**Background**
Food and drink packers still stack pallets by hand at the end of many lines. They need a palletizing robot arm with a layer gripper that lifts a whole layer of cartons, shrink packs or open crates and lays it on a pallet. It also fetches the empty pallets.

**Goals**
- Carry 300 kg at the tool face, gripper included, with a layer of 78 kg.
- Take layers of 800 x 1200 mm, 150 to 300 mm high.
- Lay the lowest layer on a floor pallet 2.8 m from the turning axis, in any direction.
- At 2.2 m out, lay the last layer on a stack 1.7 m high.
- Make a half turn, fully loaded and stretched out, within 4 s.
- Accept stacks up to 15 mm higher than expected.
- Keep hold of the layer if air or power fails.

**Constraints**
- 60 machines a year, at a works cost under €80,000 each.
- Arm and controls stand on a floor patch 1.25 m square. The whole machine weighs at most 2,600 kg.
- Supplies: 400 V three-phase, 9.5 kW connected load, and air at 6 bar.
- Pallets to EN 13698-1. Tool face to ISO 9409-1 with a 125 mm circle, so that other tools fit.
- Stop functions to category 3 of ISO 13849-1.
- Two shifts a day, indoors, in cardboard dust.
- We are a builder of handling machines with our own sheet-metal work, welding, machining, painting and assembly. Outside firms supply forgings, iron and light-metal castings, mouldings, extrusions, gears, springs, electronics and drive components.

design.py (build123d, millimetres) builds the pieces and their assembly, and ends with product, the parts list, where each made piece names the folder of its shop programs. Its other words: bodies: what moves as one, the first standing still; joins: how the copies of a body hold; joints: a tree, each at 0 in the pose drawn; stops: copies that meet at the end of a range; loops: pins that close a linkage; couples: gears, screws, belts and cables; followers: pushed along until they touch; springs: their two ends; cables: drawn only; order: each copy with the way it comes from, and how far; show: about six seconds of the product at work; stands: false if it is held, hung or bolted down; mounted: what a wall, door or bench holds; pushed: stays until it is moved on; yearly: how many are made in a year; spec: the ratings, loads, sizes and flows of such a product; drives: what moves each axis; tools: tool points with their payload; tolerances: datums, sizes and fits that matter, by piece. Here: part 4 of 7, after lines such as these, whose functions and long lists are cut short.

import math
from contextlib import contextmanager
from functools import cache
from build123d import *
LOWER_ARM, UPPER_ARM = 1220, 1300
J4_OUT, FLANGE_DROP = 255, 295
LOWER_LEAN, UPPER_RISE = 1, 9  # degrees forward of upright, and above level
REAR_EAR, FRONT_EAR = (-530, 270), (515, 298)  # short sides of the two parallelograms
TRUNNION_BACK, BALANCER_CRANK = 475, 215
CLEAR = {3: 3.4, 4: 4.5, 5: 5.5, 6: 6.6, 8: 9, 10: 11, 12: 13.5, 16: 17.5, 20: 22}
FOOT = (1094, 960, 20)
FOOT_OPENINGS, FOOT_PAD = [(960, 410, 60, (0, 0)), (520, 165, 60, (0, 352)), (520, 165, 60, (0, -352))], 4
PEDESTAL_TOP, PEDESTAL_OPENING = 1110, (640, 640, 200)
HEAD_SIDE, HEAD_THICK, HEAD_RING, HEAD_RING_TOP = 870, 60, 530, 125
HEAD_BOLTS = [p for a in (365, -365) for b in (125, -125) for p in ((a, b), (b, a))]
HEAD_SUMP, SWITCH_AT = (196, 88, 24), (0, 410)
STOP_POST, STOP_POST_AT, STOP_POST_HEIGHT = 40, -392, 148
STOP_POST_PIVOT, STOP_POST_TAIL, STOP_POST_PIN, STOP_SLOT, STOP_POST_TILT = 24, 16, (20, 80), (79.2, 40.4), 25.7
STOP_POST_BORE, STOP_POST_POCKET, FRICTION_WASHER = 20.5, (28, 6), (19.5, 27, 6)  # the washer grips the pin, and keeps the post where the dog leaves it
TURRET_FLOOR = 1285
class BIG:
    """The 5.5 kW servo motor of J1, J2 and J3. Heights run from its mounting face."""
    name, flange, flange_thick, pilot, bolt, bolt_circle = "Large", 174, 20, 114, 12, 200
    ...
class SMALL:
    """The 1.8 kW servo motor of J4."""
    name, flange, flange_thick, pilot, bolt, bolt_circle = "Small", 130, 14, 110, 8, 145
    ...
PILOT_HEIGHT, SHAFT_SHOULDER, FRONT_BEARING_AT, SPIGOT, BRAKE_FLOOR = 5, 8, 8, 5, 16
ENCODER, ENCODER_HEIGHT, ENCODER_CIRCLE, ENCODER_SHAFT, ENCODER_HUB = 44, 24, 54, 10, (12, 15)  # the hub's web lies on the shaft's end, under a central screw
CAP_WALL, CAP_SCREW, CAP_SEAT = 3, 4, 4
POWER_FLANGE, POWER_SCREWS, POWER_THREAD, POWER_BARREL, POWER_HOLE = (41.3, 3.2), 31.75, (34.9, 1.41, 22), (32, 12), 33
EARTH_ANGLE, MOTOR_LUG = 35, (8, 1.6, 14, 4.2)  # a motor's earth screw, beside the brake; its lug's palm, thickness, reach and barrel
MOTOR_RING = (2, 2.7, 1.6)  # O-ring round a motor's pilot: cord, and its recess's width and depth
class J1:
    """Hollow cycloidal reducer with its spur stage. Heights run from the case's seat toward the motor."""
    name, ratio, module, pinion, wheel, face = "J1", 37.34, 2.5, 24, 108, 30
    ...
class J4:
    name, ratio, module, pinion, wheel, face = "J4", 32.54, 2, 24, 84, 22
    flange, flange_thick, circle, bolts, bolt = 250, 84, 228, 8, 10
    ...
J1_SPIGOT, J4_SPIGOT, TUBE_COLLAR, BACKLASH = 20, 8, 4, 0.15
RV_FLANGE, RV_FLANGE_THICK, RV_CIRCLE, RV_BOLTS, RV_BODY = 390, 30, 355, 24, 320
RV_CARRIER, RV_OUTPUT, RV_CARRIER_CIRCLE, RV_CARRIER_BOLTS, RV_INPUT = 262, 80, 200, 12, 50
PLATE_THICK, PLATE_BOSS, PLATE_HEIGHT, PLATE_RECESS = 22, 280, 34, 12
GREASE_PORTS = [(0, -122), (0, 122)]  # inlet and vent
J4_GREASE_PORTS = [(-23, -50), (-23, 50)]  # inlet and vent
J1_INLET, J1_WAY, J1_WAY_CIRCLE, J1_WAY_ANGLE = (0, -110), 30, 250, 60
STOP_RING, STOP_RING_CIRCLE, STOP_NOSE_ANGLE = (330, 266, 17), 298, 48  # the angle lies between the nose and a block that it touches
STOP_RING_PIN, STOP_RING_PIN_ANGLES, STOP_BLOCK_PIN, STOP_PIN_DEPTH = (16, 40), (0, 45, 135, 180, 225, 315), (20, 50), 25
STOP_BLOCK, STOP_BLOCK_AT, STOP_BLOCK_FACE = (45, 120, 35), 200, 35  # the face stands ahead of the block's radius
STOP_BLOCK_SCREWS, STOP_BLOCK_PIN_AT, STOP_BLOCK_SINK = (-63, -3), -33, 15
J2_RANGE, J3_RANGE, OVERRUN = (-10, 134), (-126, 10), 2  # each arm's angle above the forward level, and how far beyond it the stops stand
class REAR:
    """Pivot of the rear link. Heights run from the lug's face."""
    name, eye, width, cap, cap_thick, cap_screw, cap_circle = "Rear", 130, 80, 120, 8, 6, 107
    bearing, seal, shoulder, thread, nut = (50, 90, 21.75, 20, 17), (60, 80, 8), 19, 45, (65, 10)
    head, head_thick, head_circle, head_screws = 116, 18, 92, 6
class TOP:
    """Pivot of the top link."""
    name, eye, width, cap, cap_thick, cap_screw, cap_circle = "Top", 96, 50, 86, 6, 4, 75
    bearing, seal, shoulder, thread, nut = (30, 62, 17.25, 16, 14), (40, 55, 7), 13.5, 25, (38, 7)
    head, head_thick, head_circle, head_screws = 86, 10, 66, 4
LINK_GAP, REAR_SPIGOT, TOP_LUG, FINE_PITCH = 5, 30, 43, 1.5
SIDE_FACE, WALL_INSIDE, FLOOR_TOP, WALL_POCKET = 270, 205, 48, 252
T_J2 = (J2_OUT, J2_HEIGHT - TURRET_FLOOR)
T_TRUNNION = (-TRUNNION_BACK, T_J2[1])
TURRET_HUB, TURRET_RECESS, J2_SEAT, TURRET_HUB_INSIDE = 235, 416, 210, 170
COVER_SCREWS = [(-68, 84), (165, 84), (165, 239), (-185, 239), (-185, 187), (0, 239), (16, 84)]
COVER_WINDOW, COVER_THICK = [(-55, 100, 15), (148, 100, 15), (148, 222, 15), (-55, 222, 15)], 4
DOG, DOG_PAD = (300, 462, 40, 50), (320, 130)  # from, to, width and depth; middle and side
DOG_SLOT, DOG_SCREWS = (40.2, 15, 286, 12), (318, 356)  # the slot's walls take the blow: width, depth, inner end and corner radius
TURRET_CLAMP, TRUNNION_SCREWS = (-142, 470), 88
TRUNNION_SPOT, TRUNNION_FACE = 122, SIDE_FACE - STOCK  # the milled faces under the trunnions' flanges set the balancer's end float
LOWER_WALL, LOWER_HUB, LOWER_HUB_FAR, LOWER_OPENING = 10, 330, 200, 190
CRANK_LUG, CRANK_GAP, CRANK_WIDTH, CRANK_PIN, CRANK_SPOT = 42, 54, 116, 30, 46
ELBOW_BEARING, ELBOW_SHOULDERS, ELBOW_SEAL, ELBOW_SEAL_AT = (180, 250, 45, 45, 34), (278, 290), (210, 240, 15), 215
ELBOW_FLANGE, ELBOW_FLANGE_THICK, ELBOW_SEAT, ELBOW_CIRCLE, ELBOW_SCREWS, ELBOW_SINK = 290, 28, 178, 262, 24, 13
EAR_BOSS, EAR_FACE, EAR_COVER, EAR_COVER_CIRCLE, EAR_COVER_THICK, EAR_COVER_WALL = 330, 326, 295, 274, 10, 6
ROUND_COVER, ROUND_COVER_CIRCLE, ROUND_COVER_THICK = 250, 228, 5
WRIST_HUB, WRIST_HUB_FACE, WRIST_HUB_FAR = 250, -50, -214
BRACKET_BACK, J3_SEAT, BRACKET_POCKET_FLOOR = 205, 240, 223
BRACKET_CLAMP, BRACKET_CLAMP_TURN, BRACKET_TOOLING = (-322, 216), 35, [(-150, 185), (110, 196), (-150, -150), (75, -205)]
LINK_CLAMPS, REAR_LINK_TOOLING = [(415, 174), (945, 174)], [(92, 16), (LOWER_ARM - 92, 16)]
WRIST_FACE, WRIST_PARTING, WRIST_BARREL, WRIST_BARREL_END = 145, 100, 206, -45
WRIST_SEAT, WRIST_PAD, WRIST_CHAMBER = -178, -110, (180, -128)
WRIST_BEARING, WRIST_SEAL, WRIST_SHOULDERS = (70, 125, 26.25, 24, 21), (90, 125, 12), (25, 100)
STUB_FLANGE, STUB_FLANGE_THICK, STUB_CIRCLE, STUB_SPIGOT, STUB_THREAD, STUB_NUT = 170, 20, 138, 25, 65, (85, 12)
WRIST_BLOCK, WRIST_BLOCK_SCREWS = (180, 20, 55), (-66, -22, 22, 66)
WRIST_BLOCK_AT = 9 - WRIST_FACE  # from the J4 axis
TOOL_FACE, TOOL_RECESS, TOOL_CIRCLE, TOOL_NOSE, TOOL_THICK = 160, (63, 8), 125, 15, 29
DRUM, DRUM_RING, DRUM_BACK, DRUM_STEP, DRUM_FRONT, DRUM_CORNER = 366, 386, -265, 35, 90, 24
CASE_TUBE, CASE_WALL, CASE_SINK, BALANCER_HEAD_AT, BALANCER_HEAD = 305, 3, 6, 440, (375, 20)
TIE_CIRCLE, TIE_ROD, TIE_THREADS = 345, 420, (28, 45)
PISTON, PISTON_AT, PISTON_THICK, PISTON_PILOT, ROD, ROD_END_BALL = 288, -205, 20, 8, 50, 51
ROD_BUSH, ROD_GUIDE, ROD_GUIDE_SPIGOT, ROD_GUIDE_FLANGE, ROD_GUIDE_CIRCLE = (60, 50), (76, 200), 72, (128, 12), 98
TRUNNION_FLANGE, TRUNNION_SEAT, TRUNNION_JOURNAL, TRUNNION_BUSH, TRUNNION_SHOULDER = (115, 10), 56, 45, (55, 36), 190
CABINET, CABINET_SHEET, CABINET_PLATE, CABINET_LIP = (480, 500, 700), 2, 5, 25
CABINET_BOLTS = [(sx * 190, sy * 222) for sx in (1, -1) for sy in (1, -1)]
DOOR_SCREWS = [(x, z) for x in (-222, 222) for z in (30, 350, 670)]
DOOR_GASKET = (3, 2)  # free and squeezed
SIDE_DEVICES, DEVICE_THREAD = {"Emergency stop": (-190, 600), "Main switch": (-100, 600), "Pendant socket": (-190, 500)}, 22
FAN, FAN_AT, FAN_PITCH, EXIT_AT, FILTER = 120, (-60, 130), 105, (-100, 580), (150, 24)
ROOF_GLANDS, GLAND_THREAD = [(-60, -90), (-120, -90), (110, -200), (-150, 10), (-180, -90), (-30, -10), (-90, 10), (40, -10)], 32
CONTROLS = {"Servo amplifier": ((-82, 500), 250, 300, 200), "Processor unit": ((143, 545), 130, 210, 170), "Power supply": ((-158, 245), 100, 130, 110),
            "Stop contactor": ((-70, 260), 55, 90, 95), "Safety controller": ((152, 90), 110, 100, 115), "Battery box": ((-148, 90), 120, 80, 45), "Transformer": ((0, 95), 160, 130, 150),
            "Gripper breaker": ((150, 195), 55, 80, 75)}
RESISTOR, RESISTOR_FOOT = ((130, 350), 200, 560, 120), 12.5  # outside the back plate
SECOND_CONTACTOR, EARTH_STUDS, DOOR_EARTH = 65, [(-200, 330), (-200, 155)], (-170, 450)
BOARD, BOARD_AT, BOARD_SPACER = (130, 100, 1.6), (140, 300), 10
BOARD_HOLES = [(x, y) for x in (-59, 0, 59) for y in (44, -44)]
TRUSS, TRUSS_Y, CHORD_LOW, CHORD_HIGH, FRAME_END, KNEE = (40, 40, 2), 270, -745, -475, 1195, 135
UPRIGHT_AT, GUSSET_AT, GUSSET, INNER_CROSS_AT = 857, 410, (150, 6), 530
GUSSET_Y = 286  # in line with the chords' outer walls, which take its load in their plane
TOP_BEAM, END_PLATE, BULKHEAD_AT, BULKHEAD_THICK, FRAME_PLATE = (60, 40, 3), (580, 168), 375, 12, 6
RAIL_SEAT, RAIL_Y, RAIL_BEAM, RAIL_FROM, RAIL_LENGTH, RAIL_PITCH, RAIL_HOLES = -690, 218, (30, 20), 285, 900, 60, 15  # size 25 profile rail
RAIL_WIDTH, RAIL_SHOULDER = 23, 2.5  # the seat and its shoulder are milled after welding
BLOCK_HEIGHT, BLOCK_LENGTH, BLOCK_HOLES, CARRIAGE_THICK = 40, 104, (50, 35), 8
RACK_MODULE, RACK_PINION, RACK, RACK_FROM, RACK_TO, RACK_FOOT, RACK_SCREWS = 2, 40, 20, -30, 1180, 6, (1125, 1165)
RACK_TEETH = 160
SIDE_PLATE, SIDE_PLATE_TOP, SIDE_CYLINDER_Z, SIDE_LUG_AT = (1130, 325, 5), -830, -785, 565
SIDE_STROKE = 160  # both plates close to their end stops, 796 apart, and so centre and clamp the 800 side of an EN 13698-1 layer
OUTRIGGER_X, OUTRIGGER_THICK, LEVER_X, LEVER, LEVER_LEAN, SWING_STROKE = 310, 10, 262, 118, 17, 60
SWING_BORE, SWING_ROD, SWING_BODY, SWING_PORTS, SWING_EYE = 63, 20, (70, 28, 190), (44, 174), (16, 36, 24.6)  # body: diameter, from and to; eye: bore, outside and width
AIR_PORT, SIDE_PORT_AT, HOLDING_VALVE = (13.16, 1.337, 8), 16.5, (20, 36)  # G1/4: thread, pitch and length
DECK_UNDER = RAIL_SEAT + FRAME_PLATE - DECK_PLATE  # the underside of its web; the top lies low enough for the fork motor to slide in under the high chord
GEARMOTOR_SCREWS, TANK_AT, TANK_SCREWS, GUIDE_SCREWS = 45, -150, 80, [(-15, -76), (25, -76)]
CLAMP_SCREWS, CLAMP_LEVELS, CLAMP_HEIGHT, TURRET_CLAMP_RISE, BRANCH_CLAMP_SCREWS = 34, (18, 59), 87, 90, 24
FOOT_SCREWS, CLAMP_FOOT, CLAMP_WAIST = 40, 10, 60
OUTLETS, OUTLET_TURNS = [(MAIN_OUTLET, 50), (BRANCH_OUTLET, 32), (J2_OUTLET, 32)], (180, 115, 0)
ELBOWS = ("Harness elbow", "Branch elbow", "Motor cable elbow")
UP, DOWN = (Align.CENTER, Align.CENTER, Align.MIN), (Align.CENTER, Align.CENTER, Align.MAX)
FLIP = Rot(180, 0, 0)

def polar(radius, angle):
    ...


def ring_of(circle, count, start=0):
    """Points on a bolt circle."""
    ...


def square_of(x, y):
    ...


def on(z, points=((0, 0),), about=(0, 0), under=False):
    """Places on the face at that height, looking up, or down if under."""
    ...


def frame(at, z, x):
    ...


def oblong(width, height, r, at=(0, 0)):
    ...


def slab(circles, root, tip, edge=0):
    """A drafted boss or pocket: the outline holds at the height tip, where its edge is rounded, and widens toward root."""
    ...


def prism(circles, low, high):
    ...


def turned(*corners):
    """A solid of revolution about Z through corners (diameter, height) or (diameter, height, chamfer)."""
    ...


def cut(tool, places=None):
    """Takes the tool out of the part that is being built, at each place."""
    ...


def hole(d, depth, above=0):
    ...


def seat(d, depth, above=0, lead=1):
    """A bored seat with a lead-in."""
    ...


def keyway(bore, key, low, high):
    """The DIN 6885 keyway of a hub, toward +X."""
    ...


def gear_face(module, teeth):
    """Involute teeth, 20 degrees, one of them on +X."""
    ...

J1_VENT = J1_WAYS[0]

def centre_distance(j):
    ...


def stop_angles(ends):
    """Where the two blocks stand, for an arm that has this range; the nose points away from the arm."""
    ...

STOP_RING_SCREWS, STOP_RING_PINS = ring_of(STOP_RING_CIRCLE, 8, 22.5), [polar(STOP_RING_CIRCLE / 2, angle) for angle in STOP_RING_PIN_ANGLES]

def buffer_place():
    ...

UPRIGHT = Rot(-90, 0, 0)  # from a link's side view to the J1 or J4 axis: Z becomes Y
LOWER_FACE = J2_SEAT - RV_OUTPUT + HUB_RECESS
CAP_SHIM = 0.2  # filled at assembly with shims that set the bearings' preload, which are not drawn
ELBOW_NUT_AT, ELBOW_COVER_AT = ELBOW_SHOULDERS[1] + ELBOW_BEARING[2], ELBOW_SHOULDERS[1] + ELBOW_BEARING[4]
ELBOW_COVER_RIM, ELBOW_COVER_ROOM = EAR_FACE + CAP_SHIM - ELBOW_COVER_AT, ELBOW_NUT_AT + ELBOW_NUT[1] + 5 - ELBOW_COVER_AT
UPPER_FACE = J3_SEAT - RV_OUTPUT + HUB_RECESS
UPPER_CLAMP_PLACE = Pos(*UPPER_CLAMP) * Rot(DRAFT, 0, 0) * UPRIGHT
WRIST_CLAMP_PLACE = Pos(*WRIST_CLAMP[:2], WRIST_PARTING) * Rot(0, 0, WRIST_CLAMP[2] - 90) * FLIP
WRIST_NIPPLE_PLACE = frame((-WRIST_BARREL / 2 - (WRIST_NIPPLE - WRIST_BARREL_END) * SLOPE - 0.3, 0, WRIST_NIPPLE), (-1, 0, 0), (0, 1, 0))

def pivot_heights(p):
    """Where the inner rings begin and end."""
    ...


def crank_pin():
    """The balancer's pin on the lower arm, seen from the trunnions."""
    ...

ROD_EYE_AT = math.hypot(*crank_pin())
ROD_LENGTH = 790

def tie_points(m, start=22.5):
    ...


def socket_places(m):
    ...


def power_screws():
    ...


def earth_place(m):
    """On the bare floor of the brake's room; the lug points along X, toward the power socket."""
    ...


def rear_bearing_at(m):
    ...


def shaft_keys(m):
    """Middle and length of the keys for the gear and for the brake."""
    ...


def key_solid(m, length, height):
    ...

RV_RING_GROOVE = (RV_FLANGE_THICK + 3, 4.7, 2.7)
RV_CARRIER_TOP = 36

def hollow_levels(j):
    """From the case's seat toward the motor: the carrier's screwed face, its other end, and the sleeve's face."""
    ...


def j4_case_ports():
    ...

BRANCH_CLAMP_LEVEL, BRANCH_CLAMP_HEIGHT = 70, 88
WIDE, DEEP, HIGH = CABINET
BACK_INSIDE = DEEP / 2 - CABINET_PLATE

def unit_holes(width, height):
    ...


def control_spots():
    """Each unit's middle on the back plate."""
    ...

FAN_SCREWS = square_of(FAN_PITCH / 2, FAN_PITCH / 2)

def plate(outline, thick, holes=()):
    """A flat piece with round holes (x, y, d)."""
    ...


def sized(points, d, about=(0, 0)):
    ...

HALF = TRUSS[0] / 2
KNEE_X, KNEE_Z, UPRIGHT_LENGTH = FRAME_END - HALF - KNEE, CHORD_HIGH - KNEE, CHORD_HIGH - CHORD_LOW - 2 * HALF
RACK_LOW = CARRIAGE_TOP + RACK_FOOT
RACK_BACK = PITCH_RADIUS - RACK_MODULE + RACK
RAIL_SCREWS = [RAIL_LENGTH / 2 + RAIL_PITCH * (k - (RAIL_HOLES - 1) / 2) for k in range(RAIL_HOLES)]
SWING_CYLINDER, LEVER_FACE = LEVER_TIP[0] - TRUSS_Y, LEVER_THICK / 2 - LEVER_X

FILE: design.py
@cache
def make_rack():
    """Its pitch line is the X axis, and its teeth point to +Y."""
    m, lean = RACK_MODULE, math.tan(math.radians(20))
    gap = math.pi * m / 4 + BACKLASH / 2
    with BuildPart() as part:
        with BuildSketch():
            with Locations((RACK_FROM, m)):
                Rectangle(RACK_TO - RACK_FROM, RACK, align=(Align.MIN, Align.MAX))
            with Locations(*[(math.pi * m * (k - 4), 0) for k in range(RACK_TEETH)]):
                Polygon((-gap + 1.25 * m * lean, -1.25 * m), (gap - 1.25 * m * lean, -1.25 * m), (gap + 1.1 * m * lean, 1.1 * m), (-gap - 1.1 * m * lean, 1.1 * m), align=None, mode=Mode.SUBTRACT)
        extrude(amount=RACK)
        cut(hole(8, RACK), on(RACK, [(x, m - RACK / 2) for x in RACK_SCREWS]))
    return part.part


@cache
def make_rack_foot():
    return plate(oblong(66, 26, 3, (sum(RACK_SCREWS) / 2, 0)), RACK_FOOT, sized([(x, 0) for x in RACK_SCREWS], CLEAR[8]))


GEARMOTOR_KEY, GEARMOTOR_SHAFT, PINION_HUB = BIG.key, 25, 12


@cache
def make_rack_pinion():
    with BuildPart() as part:
        with BuildSketch():
            add(gear_face(RACK_MODULE, RACK_PINION))
        extrude(amount=RACK)
        Cylinder(21, RACK + PINION_HUB, align=UP)
        cut(seat(GEARMOTOR_SHAFT, RACK + PINION_HUB, lead=0.5), on(RACK + PINION_HUB))
        cut(keyway(GEARMOTOR_SHAFT, GEARMOTOR_KEY, 0, RACK + PINION_HUB))
    return part.part


GUIDE_DEPTH, GUIDE_LIP = DECK_UNDER - RACK_LOW + 5, 10


@cache
def make_rack_guide():
    """Backs the rack up at the pinion, and carries it. It hangs from Z = 0."""
    middle, face = (GUIDE_SCREWS[0][0] + GUIDE_SCREWS[1][0]) / 2, -RACK_BACK - 0.15
    with BuildPart() as part:
        with Locations((middle, face + GUIDE_LIP, 0)):
            Box(64, 40, GUIDE_DEPTH, align=(Align.CENTER, Align.MAX, Align.MAX))
            Box(64, GUIDE_LIP, DECK_UNDER - RACK_LOW + 0.15, align=(Align.CENTER, Align.MAX, Align.MAX), mode=Mode.SUBTRACT)
        cut(hole(CLEAR[6], GUIDE_DEPTH), on(0, GUIDE_SCREWS))
    return part.part


def rail_section(grow=0):
    edge = RAIL_WIDTH / 2
    half = [(edge, 0), (edge, 8), (8.3, 11.5), (8.3, 13), (edge, 16.5), (edge, 22)]
    side = [(y + grow, z + grow * (z > 20)) for y, z in half]
    return Plane.YZ * Face(Wire.make_polygon(side + [(-y, z) for y, z in side[::-1]]))


@cache
def make_rail():
    with BuildPart() as part:
        extrude(rail_section(), RAIL_LENGTH, dir=(1, 0, 0))
        cut(turned((0, 0), (11, 0), (11, -9), (7, -9), (7, -22), (0, -22)), on(22, [(x, 0) for x in RAIL_SCREWS]))
    return part.part


@cache
def make_rail_block():
    with BuildPart() as part:
        with Locations((0, 0, BLOCK_HEIGHT)):
            Box(BLOCK_LENGTH, 48, BLOCK_HEIGHT - 5.5, align=DOWN)
        extrude(rail_section(0.04), BLOCK_LENGTH, both=True, mode=Mode.SUBTRACT)
        cut(hole(6, 9), on(BLOCK_HEIGHT, square_of(BLOCK_HOLES[0] / 2, BLOCK_HOLES[1] / 2)))
    return part.part


@cache
def make_buffer(d, height, thread, stud):
    with BuildPart() as part:
        add(turned((0, -stud), (thread, -stud), (thread, 0), (d, 0), (d, height, 1.5), (0, height)))
    return part.part


@cache
def make_sensor(d, length):
    """Its face lies on Z = 0."""
    with BuildPart() as part:
        add(turned((0, 0), (d, 0, 0.3), (d, length - 15), (2 * d / 3, length - 12), (2 * d / 3, length), (0, length)))
    return part.part


@cache
def make_gearmotor():
    """Helical-bevel gearmotor with brake and encoder; its flange stands on Z = 0."""
    along = Pos(125, 0, 76) * Rot(90, 0, 0)
    with BuildPart() as part:
        add(slab(oblong(250, 130, 25, (60, 0)), 0, 146, 12))
        add(along * turned((0, 60), (144, 60), (144, 80), (132, 80), (132, 330), (0, 330)))
        add(along * slab(oblong(134, 134, 32), 330, 520, 14))  # the fan's cowl, and its grille
        with BuildSketch(Plane(along).offset(520)):
            for d, mode in ((100, Mode.ADD), (68, Mode.SUBTRACT), (62, Mode.ADD), (30, Mode.SUBTRACT)):
                Circle(d / 2, mode=mode)
            with PolarLocations(0, 4, 0, 180):
                Rectangle(110, 4, mode=Mode.SUBTRACT)
        extrude(amount=-6, mode=Mode.SUBTRACT)
        with Locations(*[along * Rot(0, 0, 30 * k) * Pos(66, 0, 205) for k in range(12)]):
            Box(10, 4, 240)
        with Locations((203, -180, 80)):
            Box(40, 110, 90)
        cut(turned((0, 0), (36.1, 0), (36.1, 39.95), (50.1, 39.95), (50.1, 60.05), (0, 60.05)))
        cut(hole(8, 16), on(0, square_of(GEARMOTOR_SCREWS, 22), under=True))
    return part.part


GEARMOTOR_SHOULDER = RACK_LOW + RACK + PINION_HUB - RAIL_SEAT - FRAME_PLATE


@cache
def make_gearmotor_shaft():
    """With its key."""
    tip = GEARMOTOR_SHOULDER - RACK - PINION_HUB + 1
    with BuildPart() as part:
        add(turned((0, tip), (GEARMOTOR_SHAFT - 0.01, tip, 0.5), (GEARMOTOR_SHAFT - 0.01, GEARMOTOR_SHOULDER), (36, GEARMOTOR_SHOULDER), (36, 40), (50, 40), (50, 60), (0, 60)))
        add(Pos(GEARMOTOR_SHAFT / 2 - GEARMOTOR_KEY[2], 0, tip + 15) * key_solid(BIG, 25, GEARMOTOR_KEY[1]))
        cut(hole(10, 22), on(tip, under=True))
    return part.part


@cache
def make_air_tank():
    with BuildPart() as part:
        add(Pos(0, 0, 85) * Rot(90, 0, 0) * turned((0, -170), (60, -165), (105, -145), (124, -115), (124, 115), (105, 145), (60, 165), (0, 170)))
        with Locations((0, TANK_SCREWS, 0), (0, -TANK_SCREWS, 0)):
            Box(60, 24, 35, align=UP)
        cut(hole(8, 14), on(0, [(0, TANK_SCREWS), (0, -TANK_SCREWS)], under=True))
    return part.part


SIDE_CYLINDER_BODY = 105 + SIDE_STROKE


def side_ports():
    """Air closes the plate by the first, and opens it by the second."""
    return [frame((0, 27, z), (0, 1, 0), (0, 0, -1)) for z in (-SIDE_PORT_AT, SIDE_PORT_AT - SIDE_CYLINDER_BODY)]


def swing_ports():
    """Air closes the guide by the first, and opens it by the second."""
    return [frame((SWING_BODY[0] / 2, 0, z), (1, 0, 0), (0, 0, -1)) for z in SWING_PORTS]


@cache
def make_side_cylinder():
    """ISO 15552, bore 40; its front face lies on Z = 0."""
    with BuildPart() as part:
        for z in (0, 33 - SIDE_CYLINDER_BODY):
            add(prism(oblong(54, 54, 6), z - 33, z))
        add(prism(oblong(50, 50, 10), 33 - SIDE_CYLINDER_BODY, -33))
        Cylinder(17.5, 21, align=UP)
        cut(turned((0, 21), (16.06, 21), (16.06, -38), (40.06, -38), (40.06, -63 - SIDE_STROKE), (0, -63 - SIDE_STROKE)))
        cut(hole(6, 16), on(0, square_of(19, 19)))
        cut(hole(AIR_PORT[0], AIR_PORT[2] + 2), side_ports())
    return part.part


@cache
def make_side_cylinder_rod():
    """Drawn out."""
    shoulder = SIDE_LUG_AT - BULKHEAD_AT
    with BuildPart() as part:
        add(turned((0, -63), (40, -63), (40, -38), (16, -38), (16, shoulder), (12, shoulder), (12, shoulder + 24, 1), (0, shoulder + 24)))
    return part.part


def cylinder_eye(z):
    bore, outside, width = SWING_EYE
    return Pos(0, 0, z) * UPRIGHT * turned((bore, -width / 2), (outside, -width / 2, 1), (outside, width / 2, 1), (bore, width / 2))


SWING_PISTON = (65, 90)  # its two faces, drawn in


@cache
def make_swing_cylinder():
    """A round cylinder; its rear eye turns about Y."""
    (body, start, end), (back, front) = SWING_BODY, SWING_PISTON
    with BuildPart() as part:
        add(turned((0, 12), (22, 12), (22, start), (body, start, 2), (body, start + 32), (body - 3, start + 32), (body - 3, end - 32), (body, end - 32), (body, end, 2), (42, end), (42, end + 25), (0, end + 25)))
        add(cylinder_eye(0))
        cut(turned((0, end + 25), (SWING_ROD + 0.06, end + 25), (SWING_ROD + 0.06, front + SWING_STROKE), (SWING_BORE + 0.06, front + SWING_STROKE), (SWING_BORE + 0.06, back), (0, back)))
        cut(hole(AIR_PORT[0], AIR_PORT[2] + 2), swing_ports())
    return part.part


@cache
def make_swing_cylinder_rod():
    (back, front), eye = SWING_PISTON, SWING_CYLINDER
    with BuildPart() as part:
        add(turned((0, back), (SWING_BORE, back), (SWING_BORE, front), (SWING_ROD, front), (SWING_ROD, eye - 50), (23, eye - 50), (23, eye - 12), (0, eye - 12)))
        add(cylinder_eye(eye))
    return part.part


HOLDING_INLET = (24, 0, 16)


@cache
def make_holding_valve():
    """A banjo valve that stands in a cylinder's port; the line enters its side, and the pilot line its top."""
    (d, height), (thread, _, length), (reach, _, level) = HOLDING_VALVE, AIR_PORT, HOLDING_INLET
    with BuildPart() as part:
        add(turned((0, -length), (thread, -length, 0.6), (thread, 0), (d - 2, 0), (d - 2, 5), (d, 5, 1), (d, height - 9, 1), (0, height - 9)))
        with BuildSketch(Plane.XY.offset(height - 9)):
            RegularPolygon(8.5, 6, major_radius=False)
        extrude(amount=9)
        with Locations((0, 0, level)):
            Cylinder(7, reach, rotation=(0, 90, 0), align=UP)
    return part.part


# ================================================================ the assembly: each copy's place, body and step
places, bodies, joins, order = {}, {"base": []}, [], []
benches = [order]


def way_of(place, direction=(0, 0, 1)):
    """A direction of that place, in the product's frame."""
    return [round(v, 6) for v in (place * Pos(*direction)).position - place.position]


def point(place, *at):
    return [round(v, 3) for v in (place * Pos(*at)).position]


def copies(piece, body, where):
    names = []
    for place in where if isinstance(where, list) else [where]:
        places.setdefault(piece, []).append(place)
        names.append(f"{piece}-{len(places[piece])}")
    bodies.setdefault(body, []).extend(names)
    return names


def step(names, way, travel):
    benches[-1].append({"put": names, "from": way, "travel": travel} if way else {"put": names})


def put(piece, body, where, way=None, travel=100, join=None, to=()):
    """Fits copies of a piece from that way, and joins each to the copies named."""
    names = copies(piece, body, where)
    step(names, way, travel)
    joins.extend([name, other, join] for name in names for other in ([to] if isinstance(to, str) else to))
    return names if isinstance(where, list) else names[0]


def put_unit(parts, way, travel):
    """Fits the parts (piece, body, place) of a bought unit in one step."""
    names = [copies(*part)[0] for part in parts]
    step(names, way, travel)
    return names


def screws(d, length, body, where, kind="Cap screw", travel=None):
    return put(f"{kind} M{d}x{length}", body, where, way_of(where[0]), travel or length + 5)


def by_path(*moves):
    """The last step takes these straight moves, from its place outward."""
    benches[-1][-1] = {"put": benches[-1][-1]["put"], "path": list(moves)}


def at(place, spots):
    return [place * spot for spot in spots]


@contextmanager
def bench(name, way, travel):
    """What is fitted inside is built aside, and then brought on as one."""
    benches.append([])
    yield
    steps = benches.pop()
    benches[-1].append({"group": name, "steps": steps})
    step(["@" + name], way, travel)


def bearing(name, outer_body, inner_body, place, way, travel, seat_in=None, shaft=None):
    rings = put_unit([(f"{name} outer ring", outer_body, place), (f"{name} inner ring", inner_body, place)], way, travel)
    joins.extend([ring, other, "press"] for ring, other in zip(rings, (seat_in, shaft)) if other)
    return rings


def fit_motor(axis, m, place, body, gear):
    """Builds a servo motor with its gear, and screws it on. Gives its stator, rotor and gear."""
    rotor_body, back, front, size = f"{axis} rotor", way_of(place), way_of(place, (0, 0, -1)), m.name
    floor, tip = m.housing + BRAKE_FLOOR, -SHAFT_SHOULDER - m.end_length
    with bench(f"{axis} motor", back, 120):
        housing = put(f"{size} motor housing", body, place)
        put(f"{size} motor seal", body, place * Pos(0, 0, m.seal[2] - 2) * FLIP, back, m.housing + 10, "press", housing)
        stator = put(f"{size} motor stator", body, place, back, m.housing, "glue", housing)  # epoxy: the warm housing would outgrow a shrink fit
        with bench(f"{axis} rotor set", back, m.housing + 70):
            shaft = put(f"{size} motor shaft", rotor_body, place)
            rotor = put(f"{size} motor rotor", rotor_body, place, back, m.cap, "press", shaft)
            front_rings = bearing(f"{size} front bearing", body, rotor_body, place * Pos(0, 0, FRONT_BEARING_AT), front, 100, shaft=shaft)
            bearing(f"{size} rear bearing", body, rotor_body, place * Pos(0, 0, rear_bearing_at(m)), back, 100, shaft=shaft)
            for name, (z, _), d in zip(("gear", "brake"), shaft_keys(m), (m.end, m.brake_bore)):
                put(f"{size} {name} key", rotor_body, place * Pos(d / 2 - m.key[2], 0, z), way_of(place, (1, 0, 0)), 20, "press", shaft)
        joins.append([front_rings[0], housing, "press"])
        put(f"{size} bearing spring", body, place * Pos(0, 0, rear_bearing_at(m) + m.rear[2]), back, 90)
        put(f"{size} brake housing", body, place, back, 110)
        screws(m.tie, 70 if m is BIG else 55, body, at(place, on(m.brake_housing - m.tie - 1, tie_points(m))))
        put("Motor earth lug", body, place * earth_place(m), back, 60)
        screws(4, 10, body, [place * earth_place(m) * Pos(0, 0, MOTOR_LUG[1])], LOCKED, 60)
        put_unit([(f"{size} brake", body, place * Pos(0, 0, floor)), (f"{size} brake disc", rotor_body, place * Pos(0, 0, floor))], back, 90)
        screws(m.brake_screw, 55 if m is BIG else 40, body, at(place, on(floor + m.brake_length, ring_of(m.brake_circle, 3, 60))))
        encoder = place * Pos(0, 0, floor + m.brake_length)
        put_unit([("Absolute encoder", body, encoder), ("Absolute encoder disc", rotor_body, encoder)], back, 40)
        screws(4, 10, rotor_body, at(encoder, on(ENCODER_HUB[1])), LOCKED, 25)
        screws(3, 8, body, at(encoder, on(3, ring_of(ENCODER_CIRCLE, 2, 90))))
        power, signal = at(place, socket_places(m))
        if m is BIG:
            put("Large power connector", body, power, way_of(power), 20)
            screws(3, 10, body, at(power, on(POWER_FLANGE[1], power_screws())), LOCKED)
        put("Large power plug" if m is BIG else "Motor connector", body, power, way_of(power), 20)
        put("Encoder connector", body, signal, way_of(signal), 20)
        put(f"{size} encoder cap", body, place, back, 50)
        screws(CAP_SCREW, 12, body, at(place, on(m.brake_housing + CAP_SEAT, tie_points(m, 67.5))), travel=m.cap - m.brake_housing + 12)
        put(f"{size} motor O-ring", body, place * Pos(0, 0, -MOTOR_RING[2] / 2), front, 80)
        wheel = put(gear, rotor_body, place, front, 70)
        washer = WASHERS[m.end_screw]
        put(f"Washer M{m.end_screw}", rotor_body, place * Pos(0, 0, tip) * FLIP, front, 20)
        screws(m.end_screw, 25 if m is BIG else 20, rotor_body, at(place, on(tip - washer[2], under=True)), LOCKED)
    screws(m.bolt, 40 if m is BIG else 30, body, at(place, on(m.flange_thick, ring_of(m.bolt_circle, 4, 45))), LOCKED, m.dome + 40)  # the compound seals their holes, which open into the grease
    return stator, rotor, wheel


def fit_wheel(j, place, body):
    """The centre wheel on a hollow reducer's sleeve."""
    face = place * Pos(0, 0, hollow_levels(j)[2])
    wheel = put(f"{j.name} centre wheel", body, face, way_of(place), 40)
    screws(j.sleeve_bolt, 45 if j is J1 else 35, body, at(face, on(j.face, ring_of(j.sleeve_circle, 6))))
    return wheel


def fit_reducer(axis, place, case_body, arm, arm_turn):
    """The J2 or J3 reducer, and the screws through its carrier into the arm."""
    carrier = place * Rot(0, 0, arm_turn)
    parts = put_unit([(f"{axis} reducer case", case_body, place), (f"{axis} reducer carrier", arm, carrier)], NEAR, 150)
    return parts, at(carrier, on(RV_CARRIER_TOP - 17, ring_of(RV_CARRIER_CIRCLE, RV_CARRIER_BOLTS, 15)))


def fit_ports(ports, body, names=("Small grease nipple", "Small vent plug")):
    """A gear room's grease inlet and its vent."""
    for name, port in zip(names, ports):
        put(name, body, port, way_of(port), 20)


def fit_stop_ring(face, body, arm):
    ring = put("Stop ring", body, face, NEAR, 30)
    put("Stop ring pin", body, at(face, on(1 - STOP_PIN_DEPTH, STOP_RING_PINS)), NEAR, 50, "press", [ring, arm])
    screws(10, 35, body, at(face, on(STOP_RING[2], STOP_RING_SCREWS)), "Sunk screw")
    return ring


def fit_stop_blocks(face, body, ends, casting):
    """Behind that face, with their buffers toward the nose. Gives the buffers."""
    buffers = []
    for angle, turn in zip(stop_angles(ends), (180, 0)):
        block = face * Rot(0, 0, angle) * Pos(STOP_BLOCK_AT, 0, 0) * FLIP * Rot(0, 0, turn)
        with bench(f"{body} stop {len(buffers) + 1}", FAR, 50):
            copy = put("Stop block", body, block)
            buffers.append(put("Stop buffer", body, block * buffer_place(), way_of(block, (0, 1, 0)), 20))
        put("Stop block pin", body, block * Pos(0, STOP_BLOCK_PIN_AT, 1 - STOP_PIN_DEPTH), FAR, 65, "press", [copy, casting])
        screws(16, 40, body, at(block, on(STOP_BLOCK[2] - STOP_BLOCK_SINK, [(0, y) for y in STOP_BLOCK_SCREWS])))
    return buffers


def fit_plate(place, body):
    put("Reducer O-ring", body, place * Pos(0, 0, RV_RING_GROOVE[0] + RV_RING_GROOVE[1] / 2), NEAR, 30)
    seat_place = place * Pos(0, 0, RV_FLANGE_THICK)
    put("Motor plate", body, seat_place, NEAR, 80)
    screws(12, 75, body, at(seat_place, on(PLATE_THICK, ring_of(RV_CIRCLE, RV_BOLTS))))  # 65 N m, which the aluminium under their heads bears
    fit_ports(at(seat_place, on(PLATE_HEIGHT, GREASE_PORTS)), body, ("Grease nipple", "Vent plug"))
    return seat_place * Pos(0, 0, PLATE_HEIGHT)


def fill_eye(p, lug, link, link_body, lug_body, pin):
    """Seal and bearings of a link's eye; the place lies on the lug's face and looks toward the link."""
    out, name = way_of(lug), f"{p.name} pivot"
    put(f"{name} seal", link_body, lug * Pos(0, 0, p.shoulder - p.seal[2] - 1), out, p.width, "press", link)
    bearing(f"{name} bearing", link_body, lug_body, lug * Pos(0, 0, p.shoulder), out, p.width, link, pin)
    bearing(f"{name} bearing", link_body, lug_body, lug * Pos(0, 0, p.shoulder + 2 * p.bearing[2]) * FLIP, out, p.width, link, pin)


def close_eye(p, lug, link_body, lug_body):
    out, cap = way_of(lug), lug * Pos(0, 0, p.shoulder + 2 * p.bearing[2])
    put(f"{p.name} pivot lock nut", lug_body, lug * Pos(0, 0, pivot_heights(p)[1]), out, 40)
    put(f"{p.name} pivot cap", link_body, cap, out, 40)
    screws(p.cap_screw, 20 if p is REAR else 12, link_body, at(lug, on(LINK_GAP + p.width + CAP_SHIM + p.cap_thick, ring_of(p.cap_circle, 4, 45))), LOCKED)


def fit_clamp(name, place, body, footed=False):
    level, screw = (CLAMP_FOOT, FOOT_SCREWS) if footed else (CLAMP_HEIGHT, CLAMP_SCREWS)
    put(name, body, place, way_of(place), 30)
    screws(8, 25 if footed else 100, body, at(place, on(level, [(0, -screw), (0, screw)])))


def fit_box(name, body, place, width, height):
    put(name, body, place, way_of(place), 520 if body == "base" else 20)
    screws(5, 8 if body == "base" else 10, body, at(place, on(3, unit_holes(width, height))), PATCHED if body == "base" else LOCKED)


def fit_through(name, body, place, thread, wall):
    """A fitting in its panel hole, and its lock nut behind the wall."""
    put(name, body, place, way_of(place), 50)
    put(f"Panel nut M{thread}", body, place * Pos(0, 0, -wall) * FLIP, way_of(place, (0, 0, -1)), 50)


WASHERS = {6: (6.4, 18, 1.6), 8: (8.4, 23, 4), 10: (10.5, 32, 6), 12: (13, 40, 6)}  # ISO 7093 for M6; the others hold the ends of shafts and posts
LOCKED = "Thread lock screw"  # a cap screw that is set with thread-locking compound
PATCHED = "Nylon patch screw"  # for the controls, whose plastic housings that compound would crack
ABOVE, BELOW, NEAR, FAR = [0, 0, 1], [0, 0, -1], [0, -1, 0], [0, 1, 0]
LOWER_ANGLE = 90 - LOWER_LEAN
TURRET = Pos(0, 0, TURRET_FLOOR) * Rot(90, 0, 0)
SHOULDER = TURRET * Pos(*T_J2)
ELBOW = SHOULDER * Pos(*polar(LOWER_ARM, LOWER_ANGLE))
WRIST = ELBOW * Pos(*polar(UPPER_ARM, UPPER_RISE))
LOWER, UPPER = SHOULDER * Rot(0, 0, LOWER_ANGLE), ELBOW * Rot(0, 0, UPPER_RISE)
REAR_BAR, TOP_BAR = SHOULDER * Pos(*REAR_EAR) * Rot(0, 0, LOWER_ANGLE), ELBOW * Pos(*FRONT_EAR) * Rot(0, 0, UPPER_RISE)
GRIPPER = WRIST * UPRIGHT * Pos(J4_OUT, 0, 0)
HEAD_PLACE, CABINET_PLACE = Pos(0, 0, PEDESTAL_TOP), Pos(0, 0, FOOT_PAD + FOOT[2])
BALANCER = TURRET * Pos(*T_TRUNNION) * Rot(0, 0, math.degrees(math.atan2(*crank_pin()[::-1]))) * UPRIGHT * Rot(0, 90, 0)

# The reducers' faces that have no O-ring, and their screws, are closed with anaerobic flange sealant, which is not drawn
# Pedestal, turret and J1
put("Pedestal", "base", Pos(0, 0, FOOT_PAD))
put("Pedestal head", "base", HEAD_PLACE, ABOVE)
screws(20, 90, "base", at(HEAD_PLACE, on(HEAD_THICK, HEAD_BOLTS)))
put("Half-turn switch", "base", HEAD_PLACE * Pos(*SWITCH_AT, HEAD_THICK), ABOVE, 30)
STOP_PIVOT = HEAD_PLACE * Pos(STOP_POST_AT, 0, STOP_POST_PIVOT)

with bench("stop post", ABOVE, 70):
    put("Stop post", "stop post", STOP_PIVOT)
    put("Friction washer", "stop post", STOP_PIVOT * Rot(0, 90, 0) * Pos(0, 0, STOP_POST / 2 - STOP_POST_POCKET[1]), [1, 0, 0], 20, "glue", "Stop post-1")
put("Stop post pin", "base", STOP_PIVOT * Rot(0, 90, 0) * Pos(0, 0, -STOP_POST_PIN[1] / 2), [-1, 0, 0], 100, "press", "Pedestal head-1")
J1_PLACE = Pos(0, 0, TURRET_FLOOR) * FLIP
with bench("turret", ABOVE, 200):
    put("Turret", "turret", TURRET)
    put("J1 tube seal", "turret", J1_PLACE * Pos(0, 0, -J1_SPIGOT - 9 - J1.seal[2]), BELOW, 60, "press", "Turret-1")
    sleeve = J1_PLACE * Rot(0, 0, 180 / J1.wheel)
    j1_reducer = put_unit([("J1 reducer case", "turret", J1_PLACE), ("J1 reducer carrier", "base", J1_PLACE), ("J1 reducer sleeve", "J1 wheel", sleeve)], BELOW, 60)
    screws(J1.bolt, 50, "turret", at(J1_PLACE, on(J1.flange_thick, ring_of(J1.circle, J1.bolts, 7.5))))
    j1_wheel = fit_wheel(J1, sleeve, "J1 wheel")
    put("Limit dog", "turret", Pos(0, 0, TURRET_FLOOR + DOG_SLOT[1]), BELOW, 30)
    screws(16, 70, "turret", at(J1_PLACE, on(DOG[3] - DOG_SLOT[1], [(x, 0) for x in DOG_SCREWS])))
    put("Small vent plug", "turret", Pos(*J1_VENT, TURRET_FLOOR + FLOOR_TOP), ABOVE, 20)
screws(16, 110, "base", at(HEAD_PLACE, on(0, [polar(J1.carrier_circle / 2, a) for a in J1.carrier_angles], under=True)))
put("J1 cable tube", "base", HEAD_PLACE * FLIP, BELOW, 240, "glue", "Pedestal head-1")  # retaining compound, which also seals it
J1_MOTOR = HEAD_PLACE * Pos(centre_distance(J1), 0, 0) * FLIP * Rot(0, 0, 90)
j1_motor = fit_motor("J1", BIG, J1_MOTOR, "base", "J1 pinion")
put("Small grease nipple", "base", HEAD_PLACE * Pos(*J1_INLET) * FLIP, BELOW, 20)

# Lower arm and J2
j2_buffers = fit_stop_blocks(SHOULDER * Pos(0, 0, TURRET_HUB_INSIDE), "turret", J2_RANGE, "Turret-1")
with bench("lower arm", ABOVE, 600):
    put("Lower arm", "lower arm", LOWER)
    j2_ring = fit_stop_ring(LOWER * Pos(0, 0, LOWER_FACE), "lower arm", "Lower arm-1")
by_path([0, 35, 0], [0, 0, 600])
J2_PLACE = SHOULDER * Pos(0, 0, J2_SEAT)
j2_reducer, carrier_screws = fit_reducer("J2", J2_PLACE, "turret", "lower arm", LOWER_ANGLE)
screws(16, 130, "lower arm", carrier_screws)
J2_MOTOR = fit_plate(J2_PLACE, "turret") * Rot(0, 0, -90)
j2_motor = fit_motor("J2", BIG, J2_MOTOR, "turret", "J2 reducer input gear")
hub_cover = LOWER * Pos(0, 0, -LOWER_HUB_FAR) * FLIP
put("Round cover", "lower arm", hub_cover, FAR, 30)
screws(6, 16, "lower arm", at(hub_cover, on(ROUND_COVER_THICK, ring_of(ROUND_COVER_CIRCLE, 3))))

# Elbow, upper arm and J3
in_ear = lambda depth: LOWER * Pos(LOWER_ARM, 0, -depth) * FLIP
put("Elbow seal", "lower arm", in_ear(ELBOW_SEAL_AT), FAR, 130, "press", "Lower arm-1")
bearing("Elbow bearing", "lower arm", "upper arm", in_ear(ELBOW_SHOULDERS[0]) * FLIP, FAR, 110, "Lower arm-1", "Elbow stub-1")
put("Elbow spacer", "lower arm", in_ear(ELBOW_SHOULDERS[0]), FAR, 70)
bearing("Elbow bearing", "lower arm", "upper arm", in_ear(ELBOW_SHOULDERS[1]), FAR, 60, "Lower arm-1", "Elbow stub-1")
elbow_stub = UPPER * Pos(0, 0, -ELBOW_SEAT) * FLIP
with bench("upper arm", NEAR, 600):
    put("Upper arm", "upper arm", UPPER)
    put("Elbow stub", "upper arm", elbow_stub, FAR, 50)
    screws(12, 40, "upper arm", at(elbow_stub, on(ELBOW_FLANGE_THICK - ELBOW_SINK, ring_of(ELBOW_CIRCLE, ELBOW_SCREWS))), LOCKED)
    j3_ring = fit_stop_ring(UPPER * Pos(0, 0, UPPER_FACE), "upper arm", "Upper arm-1")
put("Elbow lock nut", "upper arm", elbow_stub * Pos(0, 0, ELBOW_NUT_AT - ELBOW_SEAT), FAR, 40)
ear_cover = in_ear(ELBOW_COVER_AT)
put("Elbow cover", "lower arm", ear_cover, FAR, 50)
screws(8, 25, "lower arm", at(ear_cover, on(ELBOW_COVER_RIM + EAR_COVER_THICK, ring_of(EAR_COVER_CIRCLE, 8, 22.5))))
put("Small grease nipple", "lower arm", ear_cover * Pos(0, 0, ELBOW_COVER_ROOM + EAR_COVER_WALL), FAR, 20)
J3_PLACE = ELBOW * Pos(0, 0, J3_SEAT)
with bench("elbow bracket", NEAR, 150):
    put("Elbow bracket", "bracket", ELBOW)
    j3_buffers = fit_stop_blocks(ELBOW * Pos(0, 0, BRACKET_BACK), "bracket", J3_RANGE, "Elbow bracket-1")
    j3_reducer, carrier_screws = fit_reducer("J3", J3_PLACE, "bracket", "upper arm", UPPER_RISE)
screws(16, 130, "upper arm", carrier_screws)
J3_MOTOR = fit_plate(J3_PLACE, "bracket") * Rot(0, 0, 180)
j3_motor = fit_motor("J3", BIG, J3_MOTOR, "bracket", "J3 reducer input gear")

# Rear link
rear_lugs = [(SHOULDER * Pos(*REAR_EAR, SIDE_FACE), "turret"), (ELBOW * Pos(*REAR_EAR, SIDE_FACE), "bracket")]
for lug, body in rear_lugs:
    put("Rear pin", body, lug, NEAR, 60)
    screws(8, 25, body, at(lug, on(-9, ring_of(REAR.head_circle, REAR.head_screws))))
REAR_LINK_PLACE = REAR_BAR * Pos(0, 0, SIDE_FACE + LINK_GAP)
with bench("rear link", NEAR, 120):
    put("Rear link", "rear link", REAR_LINK_PLACE)
    for k, (lug, body) in enumerate(rear_lugs, 1):
        fill_eye(REAR, lug * Rot(0, 0, LOWER_ANGLE), "Rear link-1", "rear link", body, f"Rear pin-{k}")
for lug, body in rear_lugs:
    close_eye(REAR, lug * Rot(0, 0, LOWER_ANGLE), "rear link", body)

# Wrist and J4
stub = UPPER * Pos(UPPER_ARM, 0, WRIST_HUB_FACE)
put("Wrist stub", "upper arm", stub, NEAR, 40)
screws(12, 45, "upper arm", at(stub, on(STUB_FLANGE_THICK, ring_of(STUB_CIRCLE, 8, 22.5))))
J4_PLACE, TOOL = GRIPPER * Pos(0, 0, WRIST_SEAT), GRIPPER * Pos(0, 0, -FLANGE_DROP)
J4_MOTOR = GRIPPER * Pos(centre_distance(J4), 0, WRIST_PAD) * Rot(0, 0, 90)
with bench("wrist", NEAR, 300):
    put("Wrist", "wrist", WRIST)
    bearing("Wrist bearing", "wrist", "upper arm", WRIST * Pos(0, 0, WRIST_SHOULDERS[0]) * FLIP, FAR, 90, "Wrist-1", "Wrist stub-1")
    put("Wrist seal", "wrist", WRIST * Pos(0, 0, WRIST_BARREL_END + 30.5), FAR, 60, "press", "Wrist-1")
    bearing("Wrist bearing", "wrist", "upper arm", WRIST * Pos(0, 0, WRIST_SHOULDERS[1]), NEAR, 70, "Wrist-1", "Wrist stub-1")
    with bench("J4 reducer", BELOW, 90):
        sleeve = J4_PLACE * Rot(0, 0, 180 / J4.wheel)
        j4_reducer = put_unit([("J4 reducer case", "wrist", J4_PLACE), ("J4 reducer carrier", "flange", J4_PLACE), ("J4 reducer sleeve", "J4 wheel", sleeve)], None, 0)
        j4_wheel = fit_wheel(J4, sleeve, "J4 wheel")
    screws(J4.bolt, 80, "wrist", at(J4_PLACE, on(24 - J4.flange_thick, ring_of(J4.circle, J4.bolts, 22.5), under=True)))
    with bench("tool flange", BELOW, 40):
        put("Tool flange", "flange", TOOL)
        put("J4 tube seal", "flange", TOOL * Pos(0, 0, TOOL_THICK + 2 - J4.seal[2]), ABOVE, 30, "press", "Tool flange-1")
    screws(8, 30, "flange", at(TOOL, on(TOOL_NOSE, [polar(J4.carrier_circle / 2, a) for a in J4.carrier_angles], under=True)))
    put("J4 cable tube", "wrist", GRIPPER * Pos(0, 0, WRIST_PAD), ABOVE, 180, "glue", "Wrist-1")  # retaining compound
    j4_motor = fit_motor("J4", SMALL, J4_MOTOR, "wrist", "J4 pinion")
    fit_ports(at(GRIPPER, on(WRIST_PAD, J4_GREASE_PORTS)), "wrist")
    fit_ports(at(J4_PLACE, j4_case_ports()), "wrist", ("Grease nipple", "Drain plug"))
    put("Small grease nipple", "wrist", WRIST * WRIST_NIPPLE_PLACE, [-1, 0, 0], 20)
    guard = J4_PLACE * Pos(0, WRIST_BLOCK_AT, 0)
    put("Wrist guard", "wrist", guard, BELOW, 70)
    screws(8, 70, "wrist", at(guard, on(-WRIST_BLOCK[2], [(x, 0) for x in WRIST_BLOCK_SCREWS], under=True)))
put("Wrist lock nut", "upper arm", WRIST * Pos(0, 0, WRIST_SHOULDERS[1] + WRIST_BEARING[2]), NEAR, 40)
wrist_cover = WRIST * Pos(0, 0, WRIST_FACE) * Rot(0, 0, 30)
put("Round cover", "wrist", wrist_cover, NEAR, 30)
screws(6, 16, "wrist", at(wrist_cover, on(ROUND_COVER_THICK, ring_of(ROUND_COVER_CIRCLE, 3))))

# Top link
top_lugs = [(ELBOW * Pos(*FRONT_EAR, BRACKET_BACK), FLIP, "bracket"), (WRIST * Pos(*FRONT_EAR, WRIST_FACE), Pos(), "wrist")]
with bench("top link", ABOVE, 200):
    put("Top link", "top link", TOP_BAR * Pos(0, 0, WRIST_FACE + LINK_GAP + TOP.width / 2))
    for k, (lug, side, body) in enumerate(top_lugs, 1):
        fill_eye(TOP, lug * Rot(0, 0, UPPER_RISE) * side, "Top link-1", "top link", body, f"Top pin-{k}")
for lug, side, body in top_lugs:
    put("Top pin", body, lug * side, way_of(lug * side, (0, 0, -1)), 130)
    screws(8, 25, body, at(lug * side, on(-TOP_LUG - TOP.head_thick, ring_of(TOP.head_circle, TOP.head_screws, 45), under=True)))
    close_eye(TOP, lug * Rot(0, 0, UPPER_RISE) * side, "top link", body)

# Balancer
ahead, behind = way_of(BALANCER), way_of(BALANCER, (0, 0, -1))
with bench("balancer", behind, 900):
    put("Balancer drum", "balancer", BALANCER)
    for way in (1, -1):
        bush = BALANCER * Rot(-90 * way, 0, 0) * Pos(0, 0, TRUNNION_SHOULDER - 0.3 - TRUNNION_BUSH[1])
        put("Trunnion bush", "balancer", bush, way_of(bush), 50, "press", "Balancer drum-1")
    with bench("balancer rod", ahead, 720):
        put("Balancer rod", "balancer rod", BALANCER * Pos(0, 0, PISTON_AT))
        put("Balancer piston", "balancer rod", BALANCER * Pos(0, 0, PISTON_AT), behind, 30)
        screws(20, 50, "balancer rod", at(BALANCER, on(PISTON_AT - PISTON_THICK, under=True)), LOCKED)
    put("Inner balancer spring", "balancer", BALANCER * Pos(0, 0, PISTON_AT + 2 * PISTON_PILOT), ahead, 830)
    put("Middle balancer spring", "balancer", BALANCER * Pos(0, 0, PISTON_AT + PISTON_PILOT), ahead, 830)
    put("Balancer spring", "balancer", BALANCER * Pos(0, 0, PISTON_AT), ahead, 830)
    put("Tie rod", "balancer", at(BALANCER, on(DRUM_FRONT - TIE_THREADS[0] + TIE_ROD, ring_of(TIE_CIRCLE, 4, 45))), ahead, 50)
    with bench("balancer head", ahead, 560):  # closed in a press against 7 kN of the springs
        put("Balancer head", "balancer", BALANCER * Pos(0, 0, BALANCER_HEAD_AT))
        put("Spring case", "balancer", BALANCER * Pos(0, 0, DRUM_FRONT - CASE_SINK), behind, 30, "weld", "Balancer head-1")  # MAG fillet weld
        guide = BALANCER * Pos(0, 0, BALANCER_HEAD_AT)
        with bench("rod guide", behind, 400):
            put("Rod guide", "balancer", guide)
            for z, way in ((BALANCER_HEAD[1] - ROD_BUSH[1], ahead), (-ROD_GUIDE[1], behind)):
                put("Rod bush", "balancer", guide * Pos(0, 0, z), way, 60, "press", "Rod guide-1")
        screws(8, 30, "balancer", at(guide, on(BALANCER_HEAD[1], ring_of(ROD_GUIDE_CIRCLE, 6))), LOCKED)
    put("Tie rod nut", "balancer", at(BALANCER, on(BALANCER_HEAD_AT + BALANCER_HEAD[1], ring_of(TIE_CIRCLE, 4, 45))), ahead, 40)
    rod_eye = BALANCER * Pos(0, 0, ROD_EYE_AT)
    with bench("rod end", ahead, 80):
        put_unit([("Balancer rod end", "balancer rod", rod_eye), ("Rod end ball", "lower arm", rod_eye)], None, 0)
        put("Rod end nut", "balancer rod", BALANCER * Pos(0, 0, PISTON_AT + ROD_LENGTH), behind, 70)
for z, under in ((TRUNNION_FACE, False), (-TRUNNION_FACE, True)):
    trunnion = TURRET * on(z, [T_TRUNNION], under=under)[0]
    put("Trunnion", "turret", trunnion, way_of(trunnion), 130)
    screws(8, 25, "turret", at(trunnion, on(TRUNNION_FLANGE[1], ring_of(TRUNNION_SCREWS, 4, 45))), "Sunk screw")
CRANK = LOWER * Pos(0, BALANCER_CRANK, 0)
crank_head = CRANK * Pos(0, 0, -CRANK_WIDTH / 2) * FLIP
put("Crank pin", "lower arm", crank_head, FAR, 130)
put("Washer M12", "lower arm", crank_head * Pos(0, 0, -CRANK_WIDTH) * FLIP, NEAR, 20)
screws(12, 25, "lower arm", at(crank_head, on(-CRANK_WIDTH - WASHERS[12][2], under=True)), LOCKED)

# Covers and clamps
outlets = [TURRET * Pos(*spot, SIDE_FACE + COVER_THICK) * Rot(0, 0, turn) for (spot, _), turn in zip(OUTLETS, OUTLET_TURNS)]
with bench("outlet cover", NEAR, 40):
    put("Outlet cover", "turret", TURRET * Pos(0, 0, SIDE_FACE))
    for name, outlet, (_, thread) in zip(ELBOWS, outlets, OUTLETS):
        fit_through(name, "turret", outlet, thread, COVER_THICK)
put("Turret cover", "turret", TURRET * Pos(0, 0, -SIDE_FACE - COVER_THICK), FAR, 30)
for way in (1, -1):
    screws(6, 20, "turret", at(TURRET, on(way * (SIDE_FACE + COVER_THICK), COVER_SCREWS, under=way < 0)), LOCKED)
turret_clamp = TURRET * Pos(*TURRET_CLAMP, SIDE_FACE) * Rot(0, 0, 90)
link_clamps = at(REAR_LINK_PLACE, on(REAR.width - 2, LINK_CLAMPS))
arm_clamp, wrist_clamp = UPPER * UPPER_CLAMP_PLACE, WRIST * WRIST_CLAMP_PLACE
fit_clamp("Tall conduit clamp", turret_clamp, "turret", True)
for place in link_clamps:
    fit_clamp("Footed conduit clamp", place, "rear link", True)
for place, body in ((arm_clamp, "upper arm"), (wrist_clamp, "wrist")):
    fit_clamp("Conduit clamp", place, body)
branch_clamp = ELBOW * Pos(*BRACKET_CLAMP, SIDE_FACE) * Rot(0, 0, BRACKET_CLAMP_TURN)
put("Branch clamp", "bracket", branch_clamp, NEAR, 30)
screws(6, 100, "bracket", at(branch_clamp, on(BRANCH_CLAMP_HEIGHT, [(-BRANCH_CLAMP_SCREWS, 0), (BRANCH_CLAMP_SCREWS, 0)])))

# Controller
BACK, DOOR = CABINET_PLACE * Pos(0, BACK_INSIDE, 0) * Rot(90, 0, 0), CABINET_PLACE * Pos(0, -DEEP / 2 - DOOR_GASKET[1], 0) * Rot(90, 0, 0)
CABINET_SIDE = CABINET_PLACE * frame((WIDE / 2 - CABINET_SHEET, 0, 0), (1, 0, 0), (0, 1, 0))
with bench("cabinet", NEAR, 800):
    put("Cabinet floor", "base", CABINET_PLACE)
    put("Cabinet side", "base", CABINET_SIDE, ABOVE, 30, "weld", "Cabinet floor-1")  # MAG stitch welds
    put("Cabinet shell", "base", CABINET_PLACE, ABOVE, 30, "weld", ["Cabinet floor-1", "Cabinet side-1"])
    put("Cabinet back", "base", BACK * Pos(0, 0, -CABINET_PLATE), FAR, 30, "weld", ["Cabinet floor-1", "Cabinet side-1", "Cabinet shell-1"])
    put("Cabinet front", "base", DOOR * Pos(0, 0, -DOOR_GASKET[1] - CABINET_PLATE), NEAR, 30, "weld", ["Cabinet floor-1", "Cabinet side-1", "Cabinet shell-1"])
screws(8, 20, "base", at(CABINET_PLACE, on(CABINET_PLATE, CABINET_BOLTS)), LOCKED, 60)
for name, spot in control_spots():
    fit_box(name, "base", BACK * Pos(*spot), *CONTROLS[name][1:3])
put("Earth lug", "base", at(BACK, on(0, EARTH_STUDS)), NEAR, 520)  # on bare spots
screws(5, 8, "base", at(BACK, on(1.5, EARTH_STUDS)), LOCKED, 520)
put("Board spacer", "base", at(BACK, on(0, BOARD_HOLES, BOARD_AT)), NEAR, 20)
put("Brake and stop board", "base", BACK * Pos(*BOARD_AT, BOARD_SPACER), NEAR, 520)
screws(3, 8, "base", at(BACK, on(BOARD_SPACER + BOARD[2], BOARD_HOLES, BOARD_AT)))
FAN_PLACE = CABINET_PLACE * Pos(WIDE / 2 - CABINET_SHEET, *FAN_AT) * Rot(0, -90, 0)
put("Cabinet fan", "base", FAN_PLACE, [-1, 0, 0], 30)
inlet, outlet = CABINET_SIDE * Pos(*FAN_AT, CABINET_SHEET), CABINET_PLACE * Pos(-WIDE / 2, *EXIT_AT) * Rot(0, -90, 0)
for place, length in ((inlet, 16), (outlet, 12)):
    put("Air filter", "base", place, way_of(place), 30)
    screws(4, length, "base", at(place, on(4, FAN_SCREWS)), travel=40)
put("Filter nut", "base", at(outlet, on(-CABINET_SHEET, FAN_SCREWS, under=True)))
by_path([60, 0, 0], [0, -600, 0])
RESISTOR_PLACE = BACK * Pos(*RESISTOR[0], -CABINET_PLATE) * FLIP
put("Braking resistor", "base", RESISTOR_PLACE, FAR, 30)
screws(5, 20, "base", at(RESISTOR_PLACE, on(RESISTOR_FOOT + 3, unit_holes(*RESISTOR[1:3]))), LOCKED)
for name, spot in SIDE_DEVICES.items():
    fit_through(name, "base", CABINET_SIDE * Pos(*spot, CABINET_SHEET), DEVICE_THREAD, CABINET_SHEET)
glands = at(CABINET_PLACE, on(HIGH, ROOF_GLANDS))
for gland in glands:
    fit_through("Cable gland", "base", gland, GLAND_THREAD, CABINET_SHEET)
with bench("door", NEAR, 60):
    put("Cabinet door", "base", DOOR)
    screws(5, 10, "base", at(DOOR, on(CABINET_SHEET, [DOOR_EARTH])), LOCKED)
    put("Earth lug", "base", DOOR * Pos(*DOOR_EARTH) * FLIP, FAR, 20)
    put("Earth nut", "base", DOOR * Pos(*DOOR_EARTH, -1.5) * FLIP, FAR, 20)
    put("Door gasket", "base", DOOR * Pos(0, 0, -DOOR_GASKET[0]), FAR, 30, "glue", "Cabinet door-1")  # its adhesive back
screws(5, 10, "base", at(DOOR, on(CABINET_SHEET, DOOR_SCREWS)), LOCKED)

# Gripper: its two ends are alike, half a turn apart
SIDES = [("front", GRIPPER), ("rear", GRIPPER * Rot(0, 0, 180))]
X, Y, Z = (1, 0, 0), (0, 1, 0), (0, 0, 1)
ACROSS = lambda x: frame((x, 0, 0), X, Y)  # a plate that stands across the gripper: its X is the gripper's Y


def along(start, way, up):
    return frame(start, up, way)


def weld(piece, body, place, way, to, travel=40):
    """Fillet welds: TIG on the aluminium frame, MAG on the steel forks, hangers and guides."""
    return put(piece, body, place, way, travel, "weld", to)


def plug_ends(piece, body, middle, length, tube_copy):
    for end in (middle, middle * FLIP):
        put(piece, body, end * Pos(0, 0, length / 2), way_of(end), 20, "press", tube_copy)


def build_truss(side):
    y, low_top = -TRUSS_Y, CHORD_LOW + HALF
    low = put("Low chord", "gripper", side * along((-FRAME_END, y, CHORD_LOW), X, Z))
    posts, uprights, gussets = [], [], []
    for s in (1, -1):
        posts.append(weld("End post", "gripper", side * along((s * (FRAME_END - HALF), y, low_top), Z, (s, 0, 0)), ABOVE, low))
        uprights.append(weld("Upright", "gripper", side * along((s * UPRIGHT_AT, y, low_top), Z, X), ABOVE, low))
        gussets.append(weld("Gusset", "gripper", side * frame((s * GUSSET_AT, -GUSSET_Y, low_top + UPRIGHT_LENGTH / 2), (0, -s, 0), (s, 0, 0)), ABOVE, low))
    high = weld("High chord", "gripper", side * along((-KNEE_X, y, CHORD_HIGH), X, Z), ABOVE, uprights + gussets)
    for s, post in zip((1, -1), posts):
        weld("Knee brace", "gripper", side * along((s * KNEE_X, y, CHORD_HIGH), (s, 0, -1), (s, 0, 1)), way_of(side, (s * 0.7071, 0, 0.7071)), [high, post])
    return {"low": low, "high": high, "post": posts, "upright": uprights, "gusset": gussets}
